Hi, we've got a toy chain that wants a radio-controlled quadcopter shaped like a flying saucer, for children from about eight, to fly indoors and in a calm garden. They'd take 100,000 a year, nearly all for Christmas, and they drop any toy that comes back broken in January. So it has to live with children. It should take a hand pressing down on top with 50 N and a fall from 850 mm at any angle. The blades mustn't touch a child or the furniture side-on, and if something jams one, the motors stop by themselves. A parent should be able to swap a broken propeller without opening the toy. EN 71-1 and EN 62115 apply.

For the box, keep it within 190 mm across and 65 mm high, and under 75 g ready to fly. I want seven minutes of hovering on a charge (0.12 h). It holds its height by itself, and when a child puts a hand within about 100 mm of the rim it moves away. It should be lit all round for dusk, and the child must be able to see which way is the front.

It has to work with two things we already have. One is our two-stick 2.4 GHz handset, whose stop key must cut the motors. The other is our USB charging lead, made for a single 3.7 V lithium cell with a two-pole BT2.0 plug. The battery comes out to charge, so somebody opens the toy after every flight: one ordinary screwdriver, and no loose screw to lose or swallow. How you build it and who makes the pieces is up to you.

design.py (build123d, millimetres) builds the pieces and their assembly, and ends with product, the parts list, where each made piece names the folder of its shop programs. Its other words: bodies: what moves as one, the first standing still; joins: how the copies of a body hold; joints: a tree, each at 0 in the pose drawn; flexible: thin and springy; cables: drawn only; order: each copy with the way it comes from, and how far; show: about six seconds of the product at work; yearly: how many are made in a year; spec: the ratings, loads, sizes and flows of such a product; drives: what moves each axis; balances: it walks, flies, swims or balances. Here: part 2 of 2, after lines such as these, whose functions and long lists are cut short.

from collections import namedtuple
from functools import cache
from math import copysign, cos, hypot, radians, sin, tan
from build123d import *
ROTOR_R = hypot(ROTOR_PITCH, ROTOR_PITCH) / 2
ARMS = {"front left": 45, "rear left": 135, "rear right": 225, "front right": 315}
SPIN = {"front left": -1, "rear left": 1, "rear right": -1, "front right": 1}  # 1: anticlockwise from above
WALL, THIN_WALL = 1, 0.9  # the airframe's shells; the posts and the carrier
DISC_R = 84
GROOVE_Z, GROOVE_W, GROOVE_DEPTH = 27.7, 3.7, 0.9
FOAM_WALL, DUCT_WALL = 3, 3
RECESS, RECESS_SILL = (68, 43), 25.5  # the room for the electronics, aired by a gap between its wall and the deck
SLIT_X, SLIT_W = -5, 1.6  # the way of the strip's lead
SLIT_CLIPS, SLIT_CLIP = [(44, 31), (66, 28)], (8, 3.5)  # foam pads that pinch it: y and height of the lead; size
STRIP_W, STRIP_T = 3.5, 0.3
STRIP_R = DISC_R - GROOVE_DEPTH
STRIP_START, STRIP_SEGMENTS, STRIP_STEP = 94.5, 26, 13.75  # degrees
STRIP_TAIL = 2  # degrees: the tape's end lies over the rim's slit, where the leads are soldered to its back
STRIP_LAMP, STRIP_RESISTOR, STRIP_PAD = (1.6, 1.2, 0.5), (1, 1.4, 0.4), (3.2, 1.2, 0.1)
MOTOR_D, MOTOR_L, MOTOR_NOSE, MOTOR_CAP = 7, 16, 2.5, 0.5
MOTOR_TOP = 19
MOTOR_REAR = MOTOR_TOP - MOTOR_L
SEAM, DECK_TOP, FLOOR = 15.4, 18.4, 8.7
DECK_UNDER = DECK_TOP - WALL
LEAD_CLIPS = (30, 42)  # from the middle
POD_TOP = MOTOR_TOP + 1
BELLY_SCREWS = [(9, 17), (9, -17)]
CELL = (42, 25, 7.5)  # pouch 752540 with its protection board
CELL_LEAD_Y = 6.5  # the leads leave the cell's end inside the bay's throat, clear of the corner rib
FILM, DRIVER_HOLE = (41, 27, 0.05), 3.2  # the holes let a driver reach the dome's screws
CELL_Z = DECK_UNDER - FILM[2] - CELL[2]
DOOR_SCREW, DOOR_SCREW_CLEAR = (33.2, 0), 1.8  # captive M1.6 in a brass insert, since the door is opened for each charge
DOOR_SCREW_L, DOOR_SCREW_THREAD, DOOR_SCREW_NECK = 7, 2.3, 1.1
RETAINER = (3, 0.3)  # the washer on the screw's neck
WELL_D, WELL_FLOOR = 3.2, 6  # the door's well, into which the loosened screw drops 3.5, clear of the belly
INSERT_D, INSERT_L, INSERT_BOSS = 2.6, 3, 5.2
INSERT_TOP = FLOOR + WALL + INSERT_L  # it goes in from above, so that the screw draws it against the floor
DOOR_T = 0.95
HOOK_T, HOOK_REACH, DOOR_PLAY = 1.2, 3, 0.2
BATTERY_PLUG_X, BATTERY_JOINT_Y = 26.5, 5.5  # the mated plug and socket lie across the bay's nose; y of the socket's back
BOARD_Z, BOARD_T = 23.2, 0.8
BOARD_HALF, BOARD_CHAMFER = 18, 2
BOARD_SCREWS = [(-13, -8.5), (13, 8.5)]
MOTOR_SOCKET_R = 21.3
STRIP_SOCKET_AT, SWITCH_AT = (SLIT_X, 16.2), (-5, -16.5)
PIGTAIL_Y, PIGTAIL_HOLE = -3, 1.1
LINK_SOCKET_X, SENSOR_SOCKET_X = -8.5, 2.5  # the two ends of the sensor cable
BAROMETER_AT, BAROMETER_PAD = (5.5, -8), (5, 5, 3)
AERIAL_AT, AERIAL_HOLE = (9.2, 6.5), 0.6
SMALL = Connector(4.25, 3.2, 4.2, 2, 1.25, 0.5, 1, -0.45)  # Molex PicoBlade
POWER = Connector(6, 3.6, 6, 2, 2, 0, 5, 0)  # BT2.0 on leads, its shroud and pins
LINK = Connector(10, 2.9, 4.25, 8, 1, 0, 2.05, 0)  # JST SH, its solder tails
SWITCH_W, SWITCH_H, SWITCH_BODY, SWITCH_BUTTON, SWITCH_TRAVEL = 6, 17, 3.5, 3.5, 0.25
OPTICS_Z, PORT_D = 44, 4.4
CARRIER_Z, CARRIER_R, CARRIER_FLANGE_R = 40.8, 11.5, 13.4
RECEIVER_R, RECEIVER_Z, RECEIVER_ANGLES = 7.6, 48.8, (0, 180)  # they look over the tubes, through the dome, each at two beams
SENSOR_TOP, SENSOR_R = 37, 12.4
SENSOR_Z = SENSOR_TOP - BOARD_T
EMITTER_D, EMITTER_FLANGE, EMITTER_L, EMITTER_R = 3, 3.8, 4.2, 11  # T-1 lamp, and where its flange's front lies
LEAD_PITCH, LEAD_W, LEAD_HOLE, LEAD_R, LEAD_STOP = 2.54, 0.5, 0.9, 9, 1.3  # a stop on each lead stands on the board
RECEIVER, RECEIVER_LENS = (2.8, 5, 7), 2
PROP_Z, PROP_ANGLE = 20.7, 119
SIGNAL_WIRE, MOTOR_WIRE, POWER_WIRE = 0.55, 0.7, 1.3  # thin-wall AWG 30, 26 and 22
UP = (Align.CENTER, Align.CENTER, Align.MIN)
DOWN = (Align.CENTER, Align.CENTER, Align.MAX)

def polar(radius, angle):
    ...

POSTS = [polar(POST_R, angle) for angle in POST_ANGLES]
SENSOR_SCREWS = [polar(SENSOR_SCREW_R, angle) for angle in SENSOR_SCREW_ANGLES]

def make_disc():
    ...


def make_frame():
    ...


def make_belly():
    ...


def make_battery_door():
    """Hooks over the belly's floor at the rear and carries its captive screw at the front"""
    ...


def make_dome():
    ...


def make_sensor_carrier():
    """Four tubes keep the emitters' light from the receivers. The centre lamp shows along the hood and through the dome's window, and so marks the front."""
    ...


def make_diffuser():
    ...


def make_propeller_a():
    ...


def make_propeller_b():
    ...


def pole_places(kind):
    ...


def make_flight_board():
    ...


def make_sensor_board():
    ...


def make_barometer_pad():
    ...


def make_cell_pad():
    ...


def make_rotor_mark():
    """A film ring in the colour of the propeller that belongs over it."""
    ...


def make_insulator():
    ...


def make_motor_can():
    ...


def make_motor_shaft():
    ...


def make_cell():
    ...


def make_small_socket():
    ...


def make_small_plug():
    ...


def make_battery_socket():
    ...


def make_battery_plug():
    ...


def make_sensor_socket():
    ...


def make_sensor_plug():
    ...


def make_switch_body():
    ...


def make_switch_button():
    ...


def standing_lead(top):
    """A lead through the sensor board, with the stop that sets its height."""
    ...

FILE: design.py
def make_emitter():
    """Shines along +x from the front of its flange; the leads come formed at a right angle."""
    with BuildPart() as lamp:
        with BuildSketch(Plane.YZ):
            Circle(EMITTER_D / 2)
        extrude(amount=EMITTER_L)
        fillet(lamp.edges().sort_by(Axis.X)[-1], EMITTER_D / 2 - 0.1)
        with BuildSketch(Plane.YZ):
            Circle(EMITTER_FLANGE / 2)
        extrude(amount=-1)
        with GridLocations(0, LEAD_PITCH, 1, 2), Locations((LEAD_R - EMITTER_R, 0, 0)):
            Box(EMITTER_R - LEAD_R - 0.5, LEAD_W, LEAD_W, align=(Align.MIN, Align.CENTER, Align.CENTER))
            with Locations((0, 0, -OPTICS_Z)):
                add(standing_lead(OPTICS_Z + LEAD_W / 2))
    return lamp.part


def make_receiver():
    """Looks along +x; the origin is level with its lens, over the leads."""
    thickness, width, height = RECEIVER
    with BuildPart() as receiver:
        with Locations((0, 0, 2.5)):
            Box(thickness, width, height, align=DOWN)
        with Locations((thickness / 2, 0, 0)):
            Sphere(RECEIVER_LENS - 0.1, rotation=(0, 90, 0))
        with Locations((0, 0, -RECEIVER_Z)), GridLocations(0, LEAD_PITCH, 1, 3):
            add(standing_lead(RECEIVER_Z + 3.5 - height))
    return receiver.part


def make_strip_tape():
    with BuildPart() as tape:
        with BuildSketch(Plane.XZ):
            with Locations((STRIP_R + STRIP_T / 2, 0)):
                Rectangle(STRIP_T, STRIP_W)
        revolve(axis=Axis.Z, revolution_arc=STRIP_SEGMENTS * STRIP_STEP)
    return tape.part


def strip_part(length, height, thickness, corner):
    with BuildPart() as part:
        with BuildSketch(Plane.YZ):
            RectangleRounded(length, height, corner)
        extrude(amount=thickness)
    return part.part


def make_strip_lamp():
    return strip_part(*STRIP_LAMP, 0.2)


def make_strip_resistor():
    return strip_part(*STRIP_RESISTOR, 0.1)


def make_strip_pad():
    return strip_part(*STRIP_PAD, 0.55)


def screw(length):
    """Pan-head screw 1.4 for plastics, cross recess."""
    with BuildPart() as part:
        Cylinder(1.35, 1.15, align=UP)
        fillet(part.edges().group_by(Axis.Z)[-1], 0.5)
        with BuildSketch(Plane.XZ):
            Polygon((0, 0), (0, -length), (0.15, -length), (0.7, 1.1 - length), (0.7, 0), align=None)
        revolve(axis=Axis.Z)
        with Locations((0, 0, 1.15)), PolarLocations(0, 2, 0, 180):
            Box(1.5, 0.3, 0.6, align=DOWN, mode=Mode.SUBTRACT)
    return part.part


def make_short_screw():
    return screw(5)


def make_long_screw():
    return screw(6)


def make_door_screw():
    """Captive screw M1.6 with the head of ISO 7045: threaded at the tip only."""
    with BuildPart() as part:
        Cylinder(1.6, 1.3, align=UP)
        fillet(part.edges().group_by(Axis.Z)[-1], 0.65)
        Cylinder(DOOR_SCREW_NECK / 2, DOOR_SCREW_L, align=DOWN)
        with Locations((0, 0, -DOOR_SCREW_L)):
            Cylinder(0.8, DOOR_SCREW_THREAD, align=UP)
        chamfer(part.edges().group_by(Axis.Z)[0], 0.2)
        with Locations((0, 0, 1.3)), PolarLocations(0, 2, 0, 180):
            Box(1.7, 0.4, 0.7, align=DOWN, mode=Mode.SUBTRACT)
    return part.part


def make_retaining_washer():
    """Its M1.6 thread is run over the screw's, and it then lies loose on the neck."""
    with BuildPart() as washer:
        with BuildSketch():
            Circle(RETAINER[0] / 2)
            Circle(0.8, mode=Mode.SUBTRACT)
        extrude(amount=RETAINER[1])
    return washer.part


def make_insert():
    with BuildPart() as insert:
        Cylinder(INSERT_D / 2, INSERT_L, align=DOWN)
        Cylinder(0.8, INSERT_L, align=DOWN, mode=Mode.SUBTRACT)
    return insert.part


# ---------------------------------------------------------------- places
FLIP = Rot(180, 0, 0)
MOTORS = [Rot(0, 0, angle) * Pos(ROTOR_R, 0, MOTOR_TOP) for angle in ARMS.values()]
MOTOR_SOCKETS = [Rot(0, 0, angle) * Location((MOTOR_SOCKET_R, 0, BOARD_Z), 90) * FLIP for angle in ARMS.values()]
STRIP_SOCKET = Pos(*STRIP_SOCKET_AT, BOARD_Z) * FLIP
BATTERY_SOCKET = Pos(BATTERY_PLUG_X, BATTERY_JOINT_Y, FLOOR + POWER.width / 2) * Rot(90, 0, 0)
LINK_SOCKETS = [Location((LINK_SOCKET_X, 0, BOARD_Z + BOARD_T), 90), Location((SENSOR_SOCKET_X, 0, SENSOR_Z), 90) * FLIP]
SWITCH = Pos(*SWITCH_AT, BOARD_Z) * FLIP


def on_strip(steps, rise=0):
    return Rot(0, 0, STRIP_START + steps * STRIP_STEP) * Pos(STRIP_R + STRIP_T, 0, GROOVE_Z + rise)


def propeller_places(spin):
    return [Location((*polar(ROTOR_R, angle), PROP_Z), PROP_ANGLE) for name, angle in ARMS.items() if SPIN[name] == spin]


if __name__ == "__main__":
    can, shaft, prop_a, prop_b = make_motor_can(), make_motor_shaft(), make_propeller_a(), make_propeller_b()
    small_socket, small_plug, sensor_socket, sensor_plug = make_small_socket(), make_small_plug(), make_sensor_socket(), make_sensor_plug()
    emitter, receiver, short_screw, long_screw = make_emitter(), make_receiver(), make_short_screw(), make_long_screw()
    lamp, resistor, pad, mark = make_strip_lamp(), make_strip_resistor(), make_strip_pad(), make_rotor_mark()
    assembly = Compound(children=[
        Location() * make_frame(),  # Frame-1
        Location() * make_belly(),  # Belly-1
        Location() * make_battery_door(),  # Battery door-1
        Location() * make_disc(),  # Disc-1
        Location() * make_dome(),  # Dome-1
        Location() * make_sensor_carrier(),  # Sensor carrier-1
        Pos(0, 0, SENSOR_TOP) * make_diffuser(),  # Diffuser-1
        *[place * can for place in MOTORS],  # Motor can
        *[place * shaft for place in MOTORS],  # Motor shaft
        *[place * prop_a for place in propeller_places(-1)],  # Propeller A
        *[place * prop_b for place in propeller_places(1)],  # Propeller B
        *[place * Pos(0, 0, POD_TOP - PROP_Z) * mark for place in propeller_places(-1)],  # Rotor mark
        Pos(0, 0, BOARD_Z) * make_flight_board(),  # Flight board-1
        Pos(*BAROMETER_AT, BOARD_Z + BOARD_T) * make_barometer_pad(),  # Barometer pad-1
        SWITCH * make_switch_body(),  # Switch body-1
        SWITCH * make_switch_button(),  # Switch button-1
        *[place * small_socket for place in (*MOTOR_SOCKETS, STRIP_SOCKET)],  # Small socket
        *[place * small_plug for place in (*MOTOR_SOCKETS, STRIP_SOCKET)],  # Small plug
        BATTERY_SOCKET * make_battery_socket(),  # Battery socket-1
        BATTERY_SOCKET * make_battery_plug(),  # Battery plug-1
        *[place * sensor_socket for place in LINK_SOCKETS],  # Sensor socket
        *[place * sensor_plug for place in LINK_SOCKETS],  # Sensor plug
        Pos(0, 0, SENSOR_Z) * make_sensor_board(),  # Sensor board-1
        *[Rot(0, 0, angle) * Pos(EMITTER_R, 0, OPTICS_Z) * emitter for angle in ARMS.values()],  # Emitter
        *[Rot(0, 0, angle) * Pos(RECEIVER_R, 0, RECEIVER_Z) * receiver for angle in RECEIVER_ANGLES],  # Receiver
        Pos(0, 0, CELL_Z) * make_cell(),  # Cell-1
        Pos(0, 0, DECK_UNDER - FILM[2]) * make_insulator(),  # Insulator-1
        Pos(0, 0, FLOOR) * make_cell_pad(),  # Cell pad-1
        Location((0, 0, GROOVE_Z), STRIP_START - STRIP_TAIL) * make_strip_tape(),  # Strip tape-1
        *[on_strip(k / 2 + 0.25, -0.2) * lamp for k in range(2 * STRIP_SEGMENTS)],  # Strip lamp
        *[on_strip(k + 0.5) * resistor for k in range(STRIP_SEGMENTS)],  # Strip resistor
        *[on_strip(k, -0.9) * pad for k in range(1, STRIP_SEGMENTS)],  # Strip pad
        *[Pos(x, y, BOARD_Z + BOARD_T) * short_screw for x, y in BOARD_SCREWS],  # Short screw
        *[Pos(x, y, SENSOR_Z) * FLIP * short_screw for x, y in SENSOR_SCREWS],  # Short screw
        *[Pos(x, y, FLOOR) * FLIP * short_screw for x, y in BELLY_SCREWS],  # Short screw
        *[Pos(x, y, CARRIER_Z - WALL) * FLIP * long_screw for x, y in POSTS],  # Long screw
        Pos(*DOOR_SCREW, INSERT_TOP) * make_insert(),  # Insert-1
        Pos(*DOOR_SCREW, WELL_FLOOR - DOOR_T) * FLIP * make_door_screw(),  # Door screw-1
        Pos(*DOOR_SCREW, WELL_FLOOR) * make_retaining_washer(),  # Retaining washer-1
    ])


# ---------------------------------------------------------------- product
def copies(name, count, first=1):
    return [f"{name}-{number}" for number in range(first, first + count)]


def way(place, points):
    """A cable's points (x, y, z) and its direction at each, from the coordinates of place."""
    turn = Location((0, 0, 0), tuple(place.orientation))
    return [["airframe", list((place * Pos(*at)).position), list((turn * Pos(*heading)).position)] for at, heading in points]


def motor_lead(angle, side):
    """From the brush cap round under the can, up through the pod's slit and along the frame's clips to the plug. Side 1 is plus."""
    y, pins, plug_end, bend = side * MOTOR_WIRE / 2, MOTOR_SOCKET_R + SMALL.offset, BOARD_Z - SMALL.height - SMALL.proud, 3 * MOTOR_WIRE
    can, cap, run = ROTOR_R - (MOTOR_D + MOTOR_WIRE) / 2, MOTOR_REAR + MOTOR_CAP, DECK_UNDER - 0.9
    return way(Rot(0, 0, angle), [
        ((can + 2 * bend, y, cap), (0, 0, -1)), ((can + bend, y, cap - bend), (-1, 0, 0)), ((can, y, cap), (0, 0, 1)), ((can, y, run - bend), (0, 0, 1)),
        ((can - bend, y, run), (-1, 0, 0)), ((LEAD_CLIPS[0] - 1, y, run), (-1, 0, 0)),
        ((pins + bend, side * SMALL.pitch / 2, plug_end - bend), (-1, 0, 0)), ((pins, side * SMALL.pitch / 2, plug_end), (0, 0, 1))])


def strip_lead(side):
    x, pins, plug_end, run = SLIT_X + side * SMALL.pitch / 2, STRIP_SOCKET_AT[1] - SMALL.offset, BOARD_Z - SMALL.height - SMALL.proud, 14.1
    rise, tape = side * SIGNAL_WIRE / 2, (STRIP_R ** 2 - SLIT_X ** 2) ** 0.5
    return way(Location(), [
        ((x, pins, plug_end), (0, 0, -1)), ((x, pins + plug_end - run, run), (0, 1, 0)), ((x, RECESS[1] / 2 + FOAM_WALL, run), (0, 1, 0)), ((x, 32, 23), (0, 0.4, 1)),
        *[((SLIT_X, y + end * SLIT_CLIP[1] / 2, z + rise), (0, 1, 0)) for y, z in SLIT_CLIPS for end in (-1, 1)], ((SLIT_X, tape, GROOVE_Z - 0.6 + 2 * rise), (0, 1, 0))])


def pigtail(side):
    """24 mm from the board to the socket: with the door off, socket and plug hang clear of the belly, where fingers take them."""
    x, back, low, bend = BATTERY_PLUG_X + side * POWER.pitch / 2, BATTERY_JOINT_Y, FLOOR + POWER.width / 2, 3 * POWER_WIRE
    return way(Location(), [
        ((x, PIGTAIL_Y, BOARD_Z), (0, 0, -1)), ((x, PIGTAIL_Y + bend, BOARD_Z - bend), (0, 1, 0)),
        ((x, back, low + 2 * bend), (0, 1, 0)), ((x, back + bend, low + bend), (0, 0, -1)), ((x, back, low), (0, -1, 0))])


def battery_lead(side):
    """25 mm from the plug, folded back along the cell's end."""
    x, back, low, bend = BATTERY_PLUG_X + side * POWER.pitch / 2, BATTERY_JOINT_Y - POWER.height - POWER.proud, FLOOR + POWER.width / 2, 3 * POWER_WIRE
    end, high = CELL[0] / 2 + POWER_WIRE / 2, DECK_UNDER - 0.1
    fold = end + (POWER_WIRE if side > 0 else 0)
    return way(Location(), [
        ((x, back, low), (0, -1, 0)), (((x + fold) / 2, back - bend, (low + high) / 2), (fold - x, 0, high - low)), ((fold, back, high), (0, 1, 0)),
        ((end, CELL_LEAD_Y, CELL_Z + CELL[2] / 2 - side), (0, 1, 0))])


def sensor_lead(y):
    """70 mm of lead, folded over the flight board, let the optics lie on their back beside the disc's well while they are plugged in."""
    low, high, bend = BOARD_Z + BOARD_T + LINK.height + LINK.proud, SENSOR_Z - LINK.height - LINK.proud, 2.2
    crest, trough, down, fold = SENSOR_Z - 3.2, BOARD_Z + BOARD_T + 1.6, LINK_SOCKET_X + 2 * bend, BOARD_HALF
    return way(Location(), [
        ((LINK_SOCKET_X, y, low), (0, 0, 1)), ((LINK_SOCKET_X + bend, y, crest), (1, 0, 0)), ((down, y, crest - bend), (0, 0, -1)), ((down, y, trough + bend), (0, 0, -1)),
        ((down + bend, y, trough), (1, 0, 0)), ((fold, y, trough), (1, 0, 0)), ((fold + (crest - trough) / 2, y, (crest + trough) / 2), (0, 0, 1)), ((fold, y, crest), (-1, 0, 0)),
        ((SENSOR_SOCKET_X + 3 * bend, y, crest), (-1, 0, 0)), ((SENSOR_SOCKET_X + 2 * bend, y, high), (0, 0, -1)),
        ((SENSOR_SOCKET_X + bend, y, high - bend), (-1, 0, 0)), ((SENSOR_SOCKET_X, y, high), (0, 0, 1))])


AERIAL = way(Location(), [((*AERIAL_AT, BOARD_Z + BOARD_T), (0, 0, 1)), ((*AERIAL_AT, 28), (0, 0, 1)), ((*polar(11.5, 55), 31), (-0.8, 0.6, 0)), ((*polar(11.5, 100), 31), (-1, -0.2, 0)), ((*polar(13, 152), 31), (-0.8, -0.6, 0))])
PROPELLERS = dict(zip(ARMS, ("Propeller A-1", "Propeller B-1", "Propeller A-2", "Propeller B-2")))
LEAD_COLOURS = {-1: ("red", "blue"), 1: ("white", "black")}
STRIP = ["Strip tape-1", *copies("Strip lamp", 2 * STRIP_SEGMENTS), *copies("Strip resistor", STRIP_SEGMENTS), *copies("Strip pad", STRIP_SEGMENTS - 1)]
MOTOR_NAME = "coreless motor 7 x 16, shaft 1, 3.7 V, 17500 rpm a volt, 0.33 ohm, 1.8 A continuous, 2.5 A peak, in handed pairs: clockwise with red plus, anticlockwise with white plus"
STRIP_NAME = "flexible LED strip 3.5 x 520, self-adhesive, 52 lamps, 3.7 V 1 W"
SWITCH_NAME = "power key, momentary, 6 x 6, stem 17, 12 V 50 mA"
ABOVE, BELOW = [0, 0, 1], [0, 0, -1]

product = {
    "name": "Flying-saucer toy quadcopter",
    "yearly": 100000,
    "balances": True,
    "pieces": {
        "Disc": {"folder": "disc", "material": "foam", "finish": "#48494b plastic"},
        "Frame": {"folder": "frame", "material": "PC", "finish": "black plastic"},
        "Belly": {"folder": "belly", "material": "PC", "finish": "black plastic"},
        "Battery door": {"folder": "battery_door", "material": "ABS", "finish": "black plastic"},
        "Dome": {"folder": "dome", "material": "PC", "finish": "#1c1d20 smoked clear"},
        "Sensor carrier": {"folder": "sensor_carrier", "material": "ABS", "finish": "black plastic"},
        "Diffuser": {"folder": "diffuser", "material": "PC", "finish": "white plastic"},
        "Propeller A": {"folder": "propeller_a", "material": "PP", "finish": "#f07818 plastic"},
        "Propeller B": {"folder": "propeller_b", "material": "PP", "finish": "black plastic"},
        "Rotor mark": {"folder": "rotor_mark", "material": "PET", "finish": "#f07818 plastic"},
        "Flight board": {"folder": "flight_board", "material": "FR4", "finish": "black plastic"},
        "Sensor board": {"folder": "sensor_board", "material": "FR4", "finish": "black plastic"},
        "Barometer pad": {"folder": "barometer_pad", "material": "foam", "finish": "black foam"},
        "Cell pad": {"folder": "cell_pad", "material": "foam", "finish": "black foam"},
        "Insulator": {"folder": "insulator", "material": "PET", "finish": "white plastic"},
        "Motor can": {"bought": MOTOR_NAME, "material": "steel, nickel plated", "finish": "nickel", "grams": 2.4},
        "Motor shaft": {"bought": MOTOR_NAME, "material": "stainless steel", "finish": "steel", "grams": 0.15},
        "Cell": {"bought": "lithium polymer pouch cell 752540, 3.7 V, 600 mAh, 25C, with protection board (12 A cut-out) and thermistor", "material": "foil pouch, lithium polymer", "finish": "silver foil", "grams": 16},
        "Switch body": {"bought": SWITCH_NAME, "material": "pa6", "finish": "black plastic", "grams": 0.25},
        "Switch button": {"bought": SWITCH_NAME, "material": "pom", "finish": "grey plastic", "grams": 0.13},
        "Small socket": {"bought": "PicoBlade header 53047-0210, 2 poles, 1.25 mm, 2.5 A", "material": "pa66, tinned brass", "finish": "white plastic", "grams": 0.06},
        "Small plug": {"bought": "PicoBlade plug 51021-0200, 2 poles, 1.25 mm, 2.5 A on AWG 26", "material": "pa66, tinned bronze", "finish": "white plastic", "grams": 0.04},
        "Battery socket": {"bought": "BT2.0 socket on a pigtail, 2 poles, polarised, 9 A, 15 A for short", "material": "pa66, gilt brass", "finish": "white plastic", "grams": 0.2},
        "Battery plug": {"bought": "BT2.0 plug, 2 poles, polarised, 9 A, 15 A for short", "material": "pa66, gilt brass", "finish": "white plastic", "grams": 0.2},
        "Sensor socket": {"bought": "JST SH header BM08B-SRSS-TB, 8 poles, 1 mm", "material": "pa66, tinned brass", "finish": "white plastic", "grams": 0.12},
        "Sensor plug": {"bought": "JST SH plug SHR-08V-S, 8 poles, 1 mm", "material": "pa66, tinned bronze", "finish": "white plastic", "grams": 0.08},
        "Emitter": {"bought": "infrared LED 940 nm, T-1, formed leads with stops, 1.3 V 50 mA", "material": "epoxy, tinned leads", "finish": "#20242e plastic", "grams": 0.1},
        "Receiver": {"bought": "infrared receiver TSOP38238, 38 kHz, 2.5 to 5.5 V", "material": "epoxy, tinned leads", "finish": "black plastic", "grams": 0.25},
        "Strip tape": {"bought": STRIP_NAME, "material": "polyimide, copper", "finish": "white plastic", "grams": 1.2, "flexible": True},
        "Strip lamp": {"bought": STRIP_NAME, "material": "epoxy", "finish": "#e4d84e plastic", "grams": 0.004},
        "Strip resistor": {"bought": STRIP_NAME, "material": "ceramic", "finish": "black plastic", "grams": 0.002},
        "Strip pad": {"bought": STRIP_NAME, "material": "copper", "finish": "copper", "grams": 0.003},
        "Short screw": {"bought": "TAPPING 1.4x5"},
        "Long screw": {"bought": "TAPPING 1.4x6"},
        "Door screw": {"bought": "captive pan-head screw M1.6 x 7, neck 1.1, cross recess", "material": "stainless steel", "finish": "steel", "grams": 0.13,
                       "threads": [{"male": True, "d": 1.6, "pitch": 0.35, "from": [0, 0, DOOR_SCREW_THREAD - DOOR_SCREW_L], "to": [0, 0, -DOOR_SCREW_L]}]},
        "Retaining washer": {"bought": "threaded retaining washer for a captive screw M1.6, 3 x 0.3", "material": "stainless steel", "finish": "steel", "grams": 0.012,
                             "threads": [{"male": False, "d": 1.6, "pitch": 0.35, "from": [0, 0, 0], "to": [0, 0, RETAINER[1]]}]},
        "Insert": {"bought": "INSERT M1.6x3"},
    },
    "bodies": {"airframe": ["Frame-1"], **{f"{name} rotor": [f"Motor shaft-{k}", PROPELLERS[name]] for k, name in enumerate(ARMS, 1)}, "button": ["Switch button-1"]},
    "joins": [
        *[[can_copy, "Frame-1", "press"] for can_copy in copies("Motor can", 4)],
        *[[PROPELLERS[name], f"Motor shaft-{k}", "press"] for k, name in enumerate(ARMS, 1)],
        ["Belly-1", "Frame-1", "snap"],
        ["Insert-1", "Belly-1", "press"],  # melted in with a hot tip
        *[[emitter_copy, "Sensor carrier-1", "glue"] for emitter_copy in copies("Emitter", 4)],  # black glue over their backs keeps stray light from the receivers
        *[[part, "Flight board-1", "solder"] for part in (*copies("Small socket", 5), "Sensor socket-1", "Switch body-1")],
        *[[part, "Sensor board-1", "solder"] for part in (*copies("Emitter", 4), *copies("Receiver", 2), "Sensor socket-2")],
        *[[f"{kind} plug-{k}", f"{kind} socket-{k}", "press"] for kind, count in (("Small", 5), ("Battery", 1), ("Sensor", 2)) for k in range(1, count + 1)],  # held by their contacts' springs, and pulled by hand
        ["Diffuser-1", "Sensor board-1", "glue"],
        ["Barometer pad-1", "Flight board-1", "glue"],  # open-cell foam, stuck by its rim only, bulges over the sensor's port
        ["Insulator-1", "Frame-1", "glue"],
        *[[mark_copy, "Frame-1", "glue"] for mark_copy in copies("Rotor mark", 2)],
        ["Cell pad-1", "Battery door-1", "glue"],
        *[[part, "Strip tape-1", "solder"] for part in STRIP[1:]],
        ["Strip tape-1", "Disc-1", "glue"],  # its own acrylic adhesive, of the kind for polypropylene
    ],
    "joints": [
        *[{"name": name, "type": "hinge", "on": "airframe", "moves": f"{name} rotor", "at": [*polar(ROTOR_R, angle), MOTOR_TOP], "axis": [0, 0, SPIN[name]]} for name, angle in ARMS.items()],
        {"name": "power button", "type": "slide", "on": "airframe", "moves": "button", "at": [*SWITCH_AT, BOARD_Z - SWITCH_H], "axis": ABOVE, "range": [0, SWITCH_TRAVEL]},
    ],
    # Direct drive, 0.55 mN m per A. Hover: 28400 rpm, 0.825 mN m and 1.65 A each, at 71% of full duty.
    # Full duty from 3.7 V behind 0.07 ohm of cell, protection and plug: 35000 rpm, 1.25 mN m, 2.45 A and 25 gf each, 1.5 times the weight.
    "drives": [{"joint": name, "by": [f"Motor can-{k}", f"Motor shaft-{k}"], "rated": 0.0009, "peak": 0.00128, "speed": 62000 * 6} for k, name in enumerate(ARMS, 1)],
    # VBAT: the cell, 3.7 V and 15 A at most, through the battery plug and its pigtail to the flight board; 5.2 A in hover and 10.3 A in a burst of all motors.
    #   Cut-off Q6, an N-channel MOSFET of 3 milliohm at most, feeds all four motors and nothing else. Pulses from the program's main loop,
    #   not from a timer, pump its gate above VBAT; a bleed resistor turns it off within 0.1 s of the last one.
    #   Each motor (2.5 A at most): a pair of leads in its arm to a socket at the board's corner, red or white on VBAT behind Q6; low-side MOSFET Q1 to Q4
    #   with a 2 A flyback diode, gate pull-down and a shunt of 20 milliohm that the controller reads.
    #   LED strip (0.25 A): a pair of leads in the foam's slit to the side socket; MOSFET Q5.
    # +3V3: a regulator from VBAT, 0.1 A, for the controller, radio, inertial sensor and barometer. The power button starts it and the controller holds it on.
    #   Sensor board (60 mA): eight leads carry +3V3, ground, the four emitters' and the centre lamp's drives, and the two receivers' outputs, joined by diodes.
    #   Each beam lies 45 degrees off a receiver's axis, where a hand 100 mm from the rim returns over ten times the light that it needs.
    # Stop: the handset's stop key, lost signal or a flat cell turns Q1 to Q4 off and ends Q6's pulses; without +3V3 the pull-downs hold them off.
    #   The pulses also end at a jam, and when a shunt carries current while its motor is switched off.
    #   The controller holds each motor to 2.5 A; one that reaches it at under half duty for 0.2 s is jammed, and all four stop.
    "cables": [
        *[{"d": MOTOR_WIRE, "finish": f"{colour} plastic", "through": motor_lead(angle, side)} for name, angle in ARMS.items() for side, colour in zip((1, -1), LEAD_COLOURS[SPIN[name]])],
        *[{"d": POWER_WIRE, "finish": f"{colour} plastic", "through": lead(side)} for lead in (pigtail, battery_lead) for side, colour in ((1, "red"), (-1, "black"))],
        *[{"d": SIGNAL_WIRE, "finish": f"{colour} plastic", "through": strip_lead(side)} for side, colour in ((1, "red"), (-1, "black"))],
        *[{"d": SIGNAL_WIRE, "finish": "grey plastic", "through": sensor_lead(y)} for y, _ in pole_places(LINK)],
        {"d": SIGNAL_WIRE, "finish": "white plastic", "through": AERIAL},
    ],
    "order": [
        {"put": ["Frame-1"]},
        *[{"put": [f"Motor can-{k}", f"Motor shaft-{k}"], "from": BELOW, "travel": 25} for k in range(1, 5)],
        {"put": copies("Rotor mark", 2), "from": ABOVE, "travel": 10},
        {"group": "controller", "steps": [
            {"put": ["Flight board-1"]},
            {"put": ["Sensor socket-1", "Barometer pad-1"], "from": ABOVE, "travel": 10},
            {"put": copies("Small socket", 5), "from": BELOW, "travel": 10},
            {"put": ["Switch body-1", "Switch button-1"], "from": BELOW, "travel": 10}]},
        {"put": ["@controller"], "from": ABOVE, "travel": 40},
        {"put": copies("Short screw", 2), "from": ABOVE, "travel": 25},
        # Each motor's leads are drawn into the pod's slit and the arm's clips, where they stay while the belly goes on
        {"put": copies("Small plug", 4), "from": BELOW, "travel": 20},
        {"put": ["Sensor plug-1"], "from": ABOVE, "travel": 20},
        {"group": "saucer", "steps": [{"put": ["Disc-1"]}, {"group": "strip", "steps": [{"put": STRIP}]}, {"put": ["@strip"], "from": BELOW, "travel": 20}]},
        {"put": ["@saucer"], "from": ABOVE, "travel": 40},
        {"put": ["Small plug-5"], "from": BELOW, "travel": 20},

        # The sensor cable's free end comes up through the disc's well, and is plugged into the optics as they lie on their back beside it
        {"group": "optics", "steps": [
            {"put": ["Sensor board-1"]},
            {"put": ["Sensor socket-2"], "from": BELOW, "travel": 10},
            {"put": ["Diffuser-1"], "from": ABOVE, "travel": 10},
            *[{"put": [part], "from": ABOVE, "travel": 15} for part in (*copies("Emitter", 4), *copies("Receiver", 2))],
            {"put": ["Sensor carrier-1"], "from": ABOVE, "travel": 20},
            {"put": copies("Short screw", 2, 3), "from": BELOW, "travel": 10},
            {"put": ["Sensor plug-2"], "from": BELOW, "travel": 10}]},
        {"put": ["@optics"], "from": ABOVE, "travel": 20},
        {"put": ["Dome-1"], "from": ABOVE, "travel": 20},
        {"put": copies("Long screw", 3), "from": BELOW, "travel": 45},
        {"put": ["Insulator-1"], "from": BELOW, "travel": 20},
        {"group": "belly", "steps": [{"put": ["Belly-1"]}, {"put": ["Insert-1"], "from": ABOVE, "travel": 10}]},
        {"put": ["@belly"], "from": BELOW, "travel": 25},
        {"put": copies("Short screw", 2, 5), "from": BELOW, "travel": 15},
        {"put": list(PROPELLERS.values()), "from": ABOVE, "travel": 25},
        # The socket hangs out of the bay on its pigtail: it is mated there, and the pair is tucked into the nose
        {"group": "battery joint", "steps": [{"put": ["Battery socket-1"]}, {"put": ["Battery plug-1"], "from": [0, -1, 0], "travel": 10}]},
        {"put": ["@battery joint"], "from": BELOW, "travel": 15},
        {"put": ["Cell-1"], "from": BELOW, "travel": 20},
        {"group": "door", "steps": [
            {"put": ["Battery door-1"]},
            {"put": ["Cell pad-1", "Retaining washer-1"], "from": ABOVE, "travel": 5}]},
        {"put": ["@door"], "path": [[HOOK_REACH + 0.2, 0, 0], [0, 0, -15]]},
        {"put": ["Door screw-1"], "from": BELOW, "travel": 15},
    ],
    "show": [
        {"move": {"power button": SWITCH_TRAVEL}, "seconds": 0.4},
        {"light": True, "move": {"power button": 0}, "seconds": 0.4},
        {"move": {name: 720 for name in ARMS}, "seconds": 1.5},
        {"move": {name: 4320 for name in ARMS}, "seconds": 3.7, "steady": True},
    ],
    # The load is a child's hand on the dome. Frame and belly bear it together, and what they give beyond 2.6 mm the door's runners take to the floor.
    "spec": {"size": [2 * DISC_R, 2 * DISC_R, None], "grams": 56, "volts": 3.7, "watts": 19, "run_hours": 0.12,
             "loads": [{"on": "Dome-1", "newtons": 50, "way": BELOW}]},
}
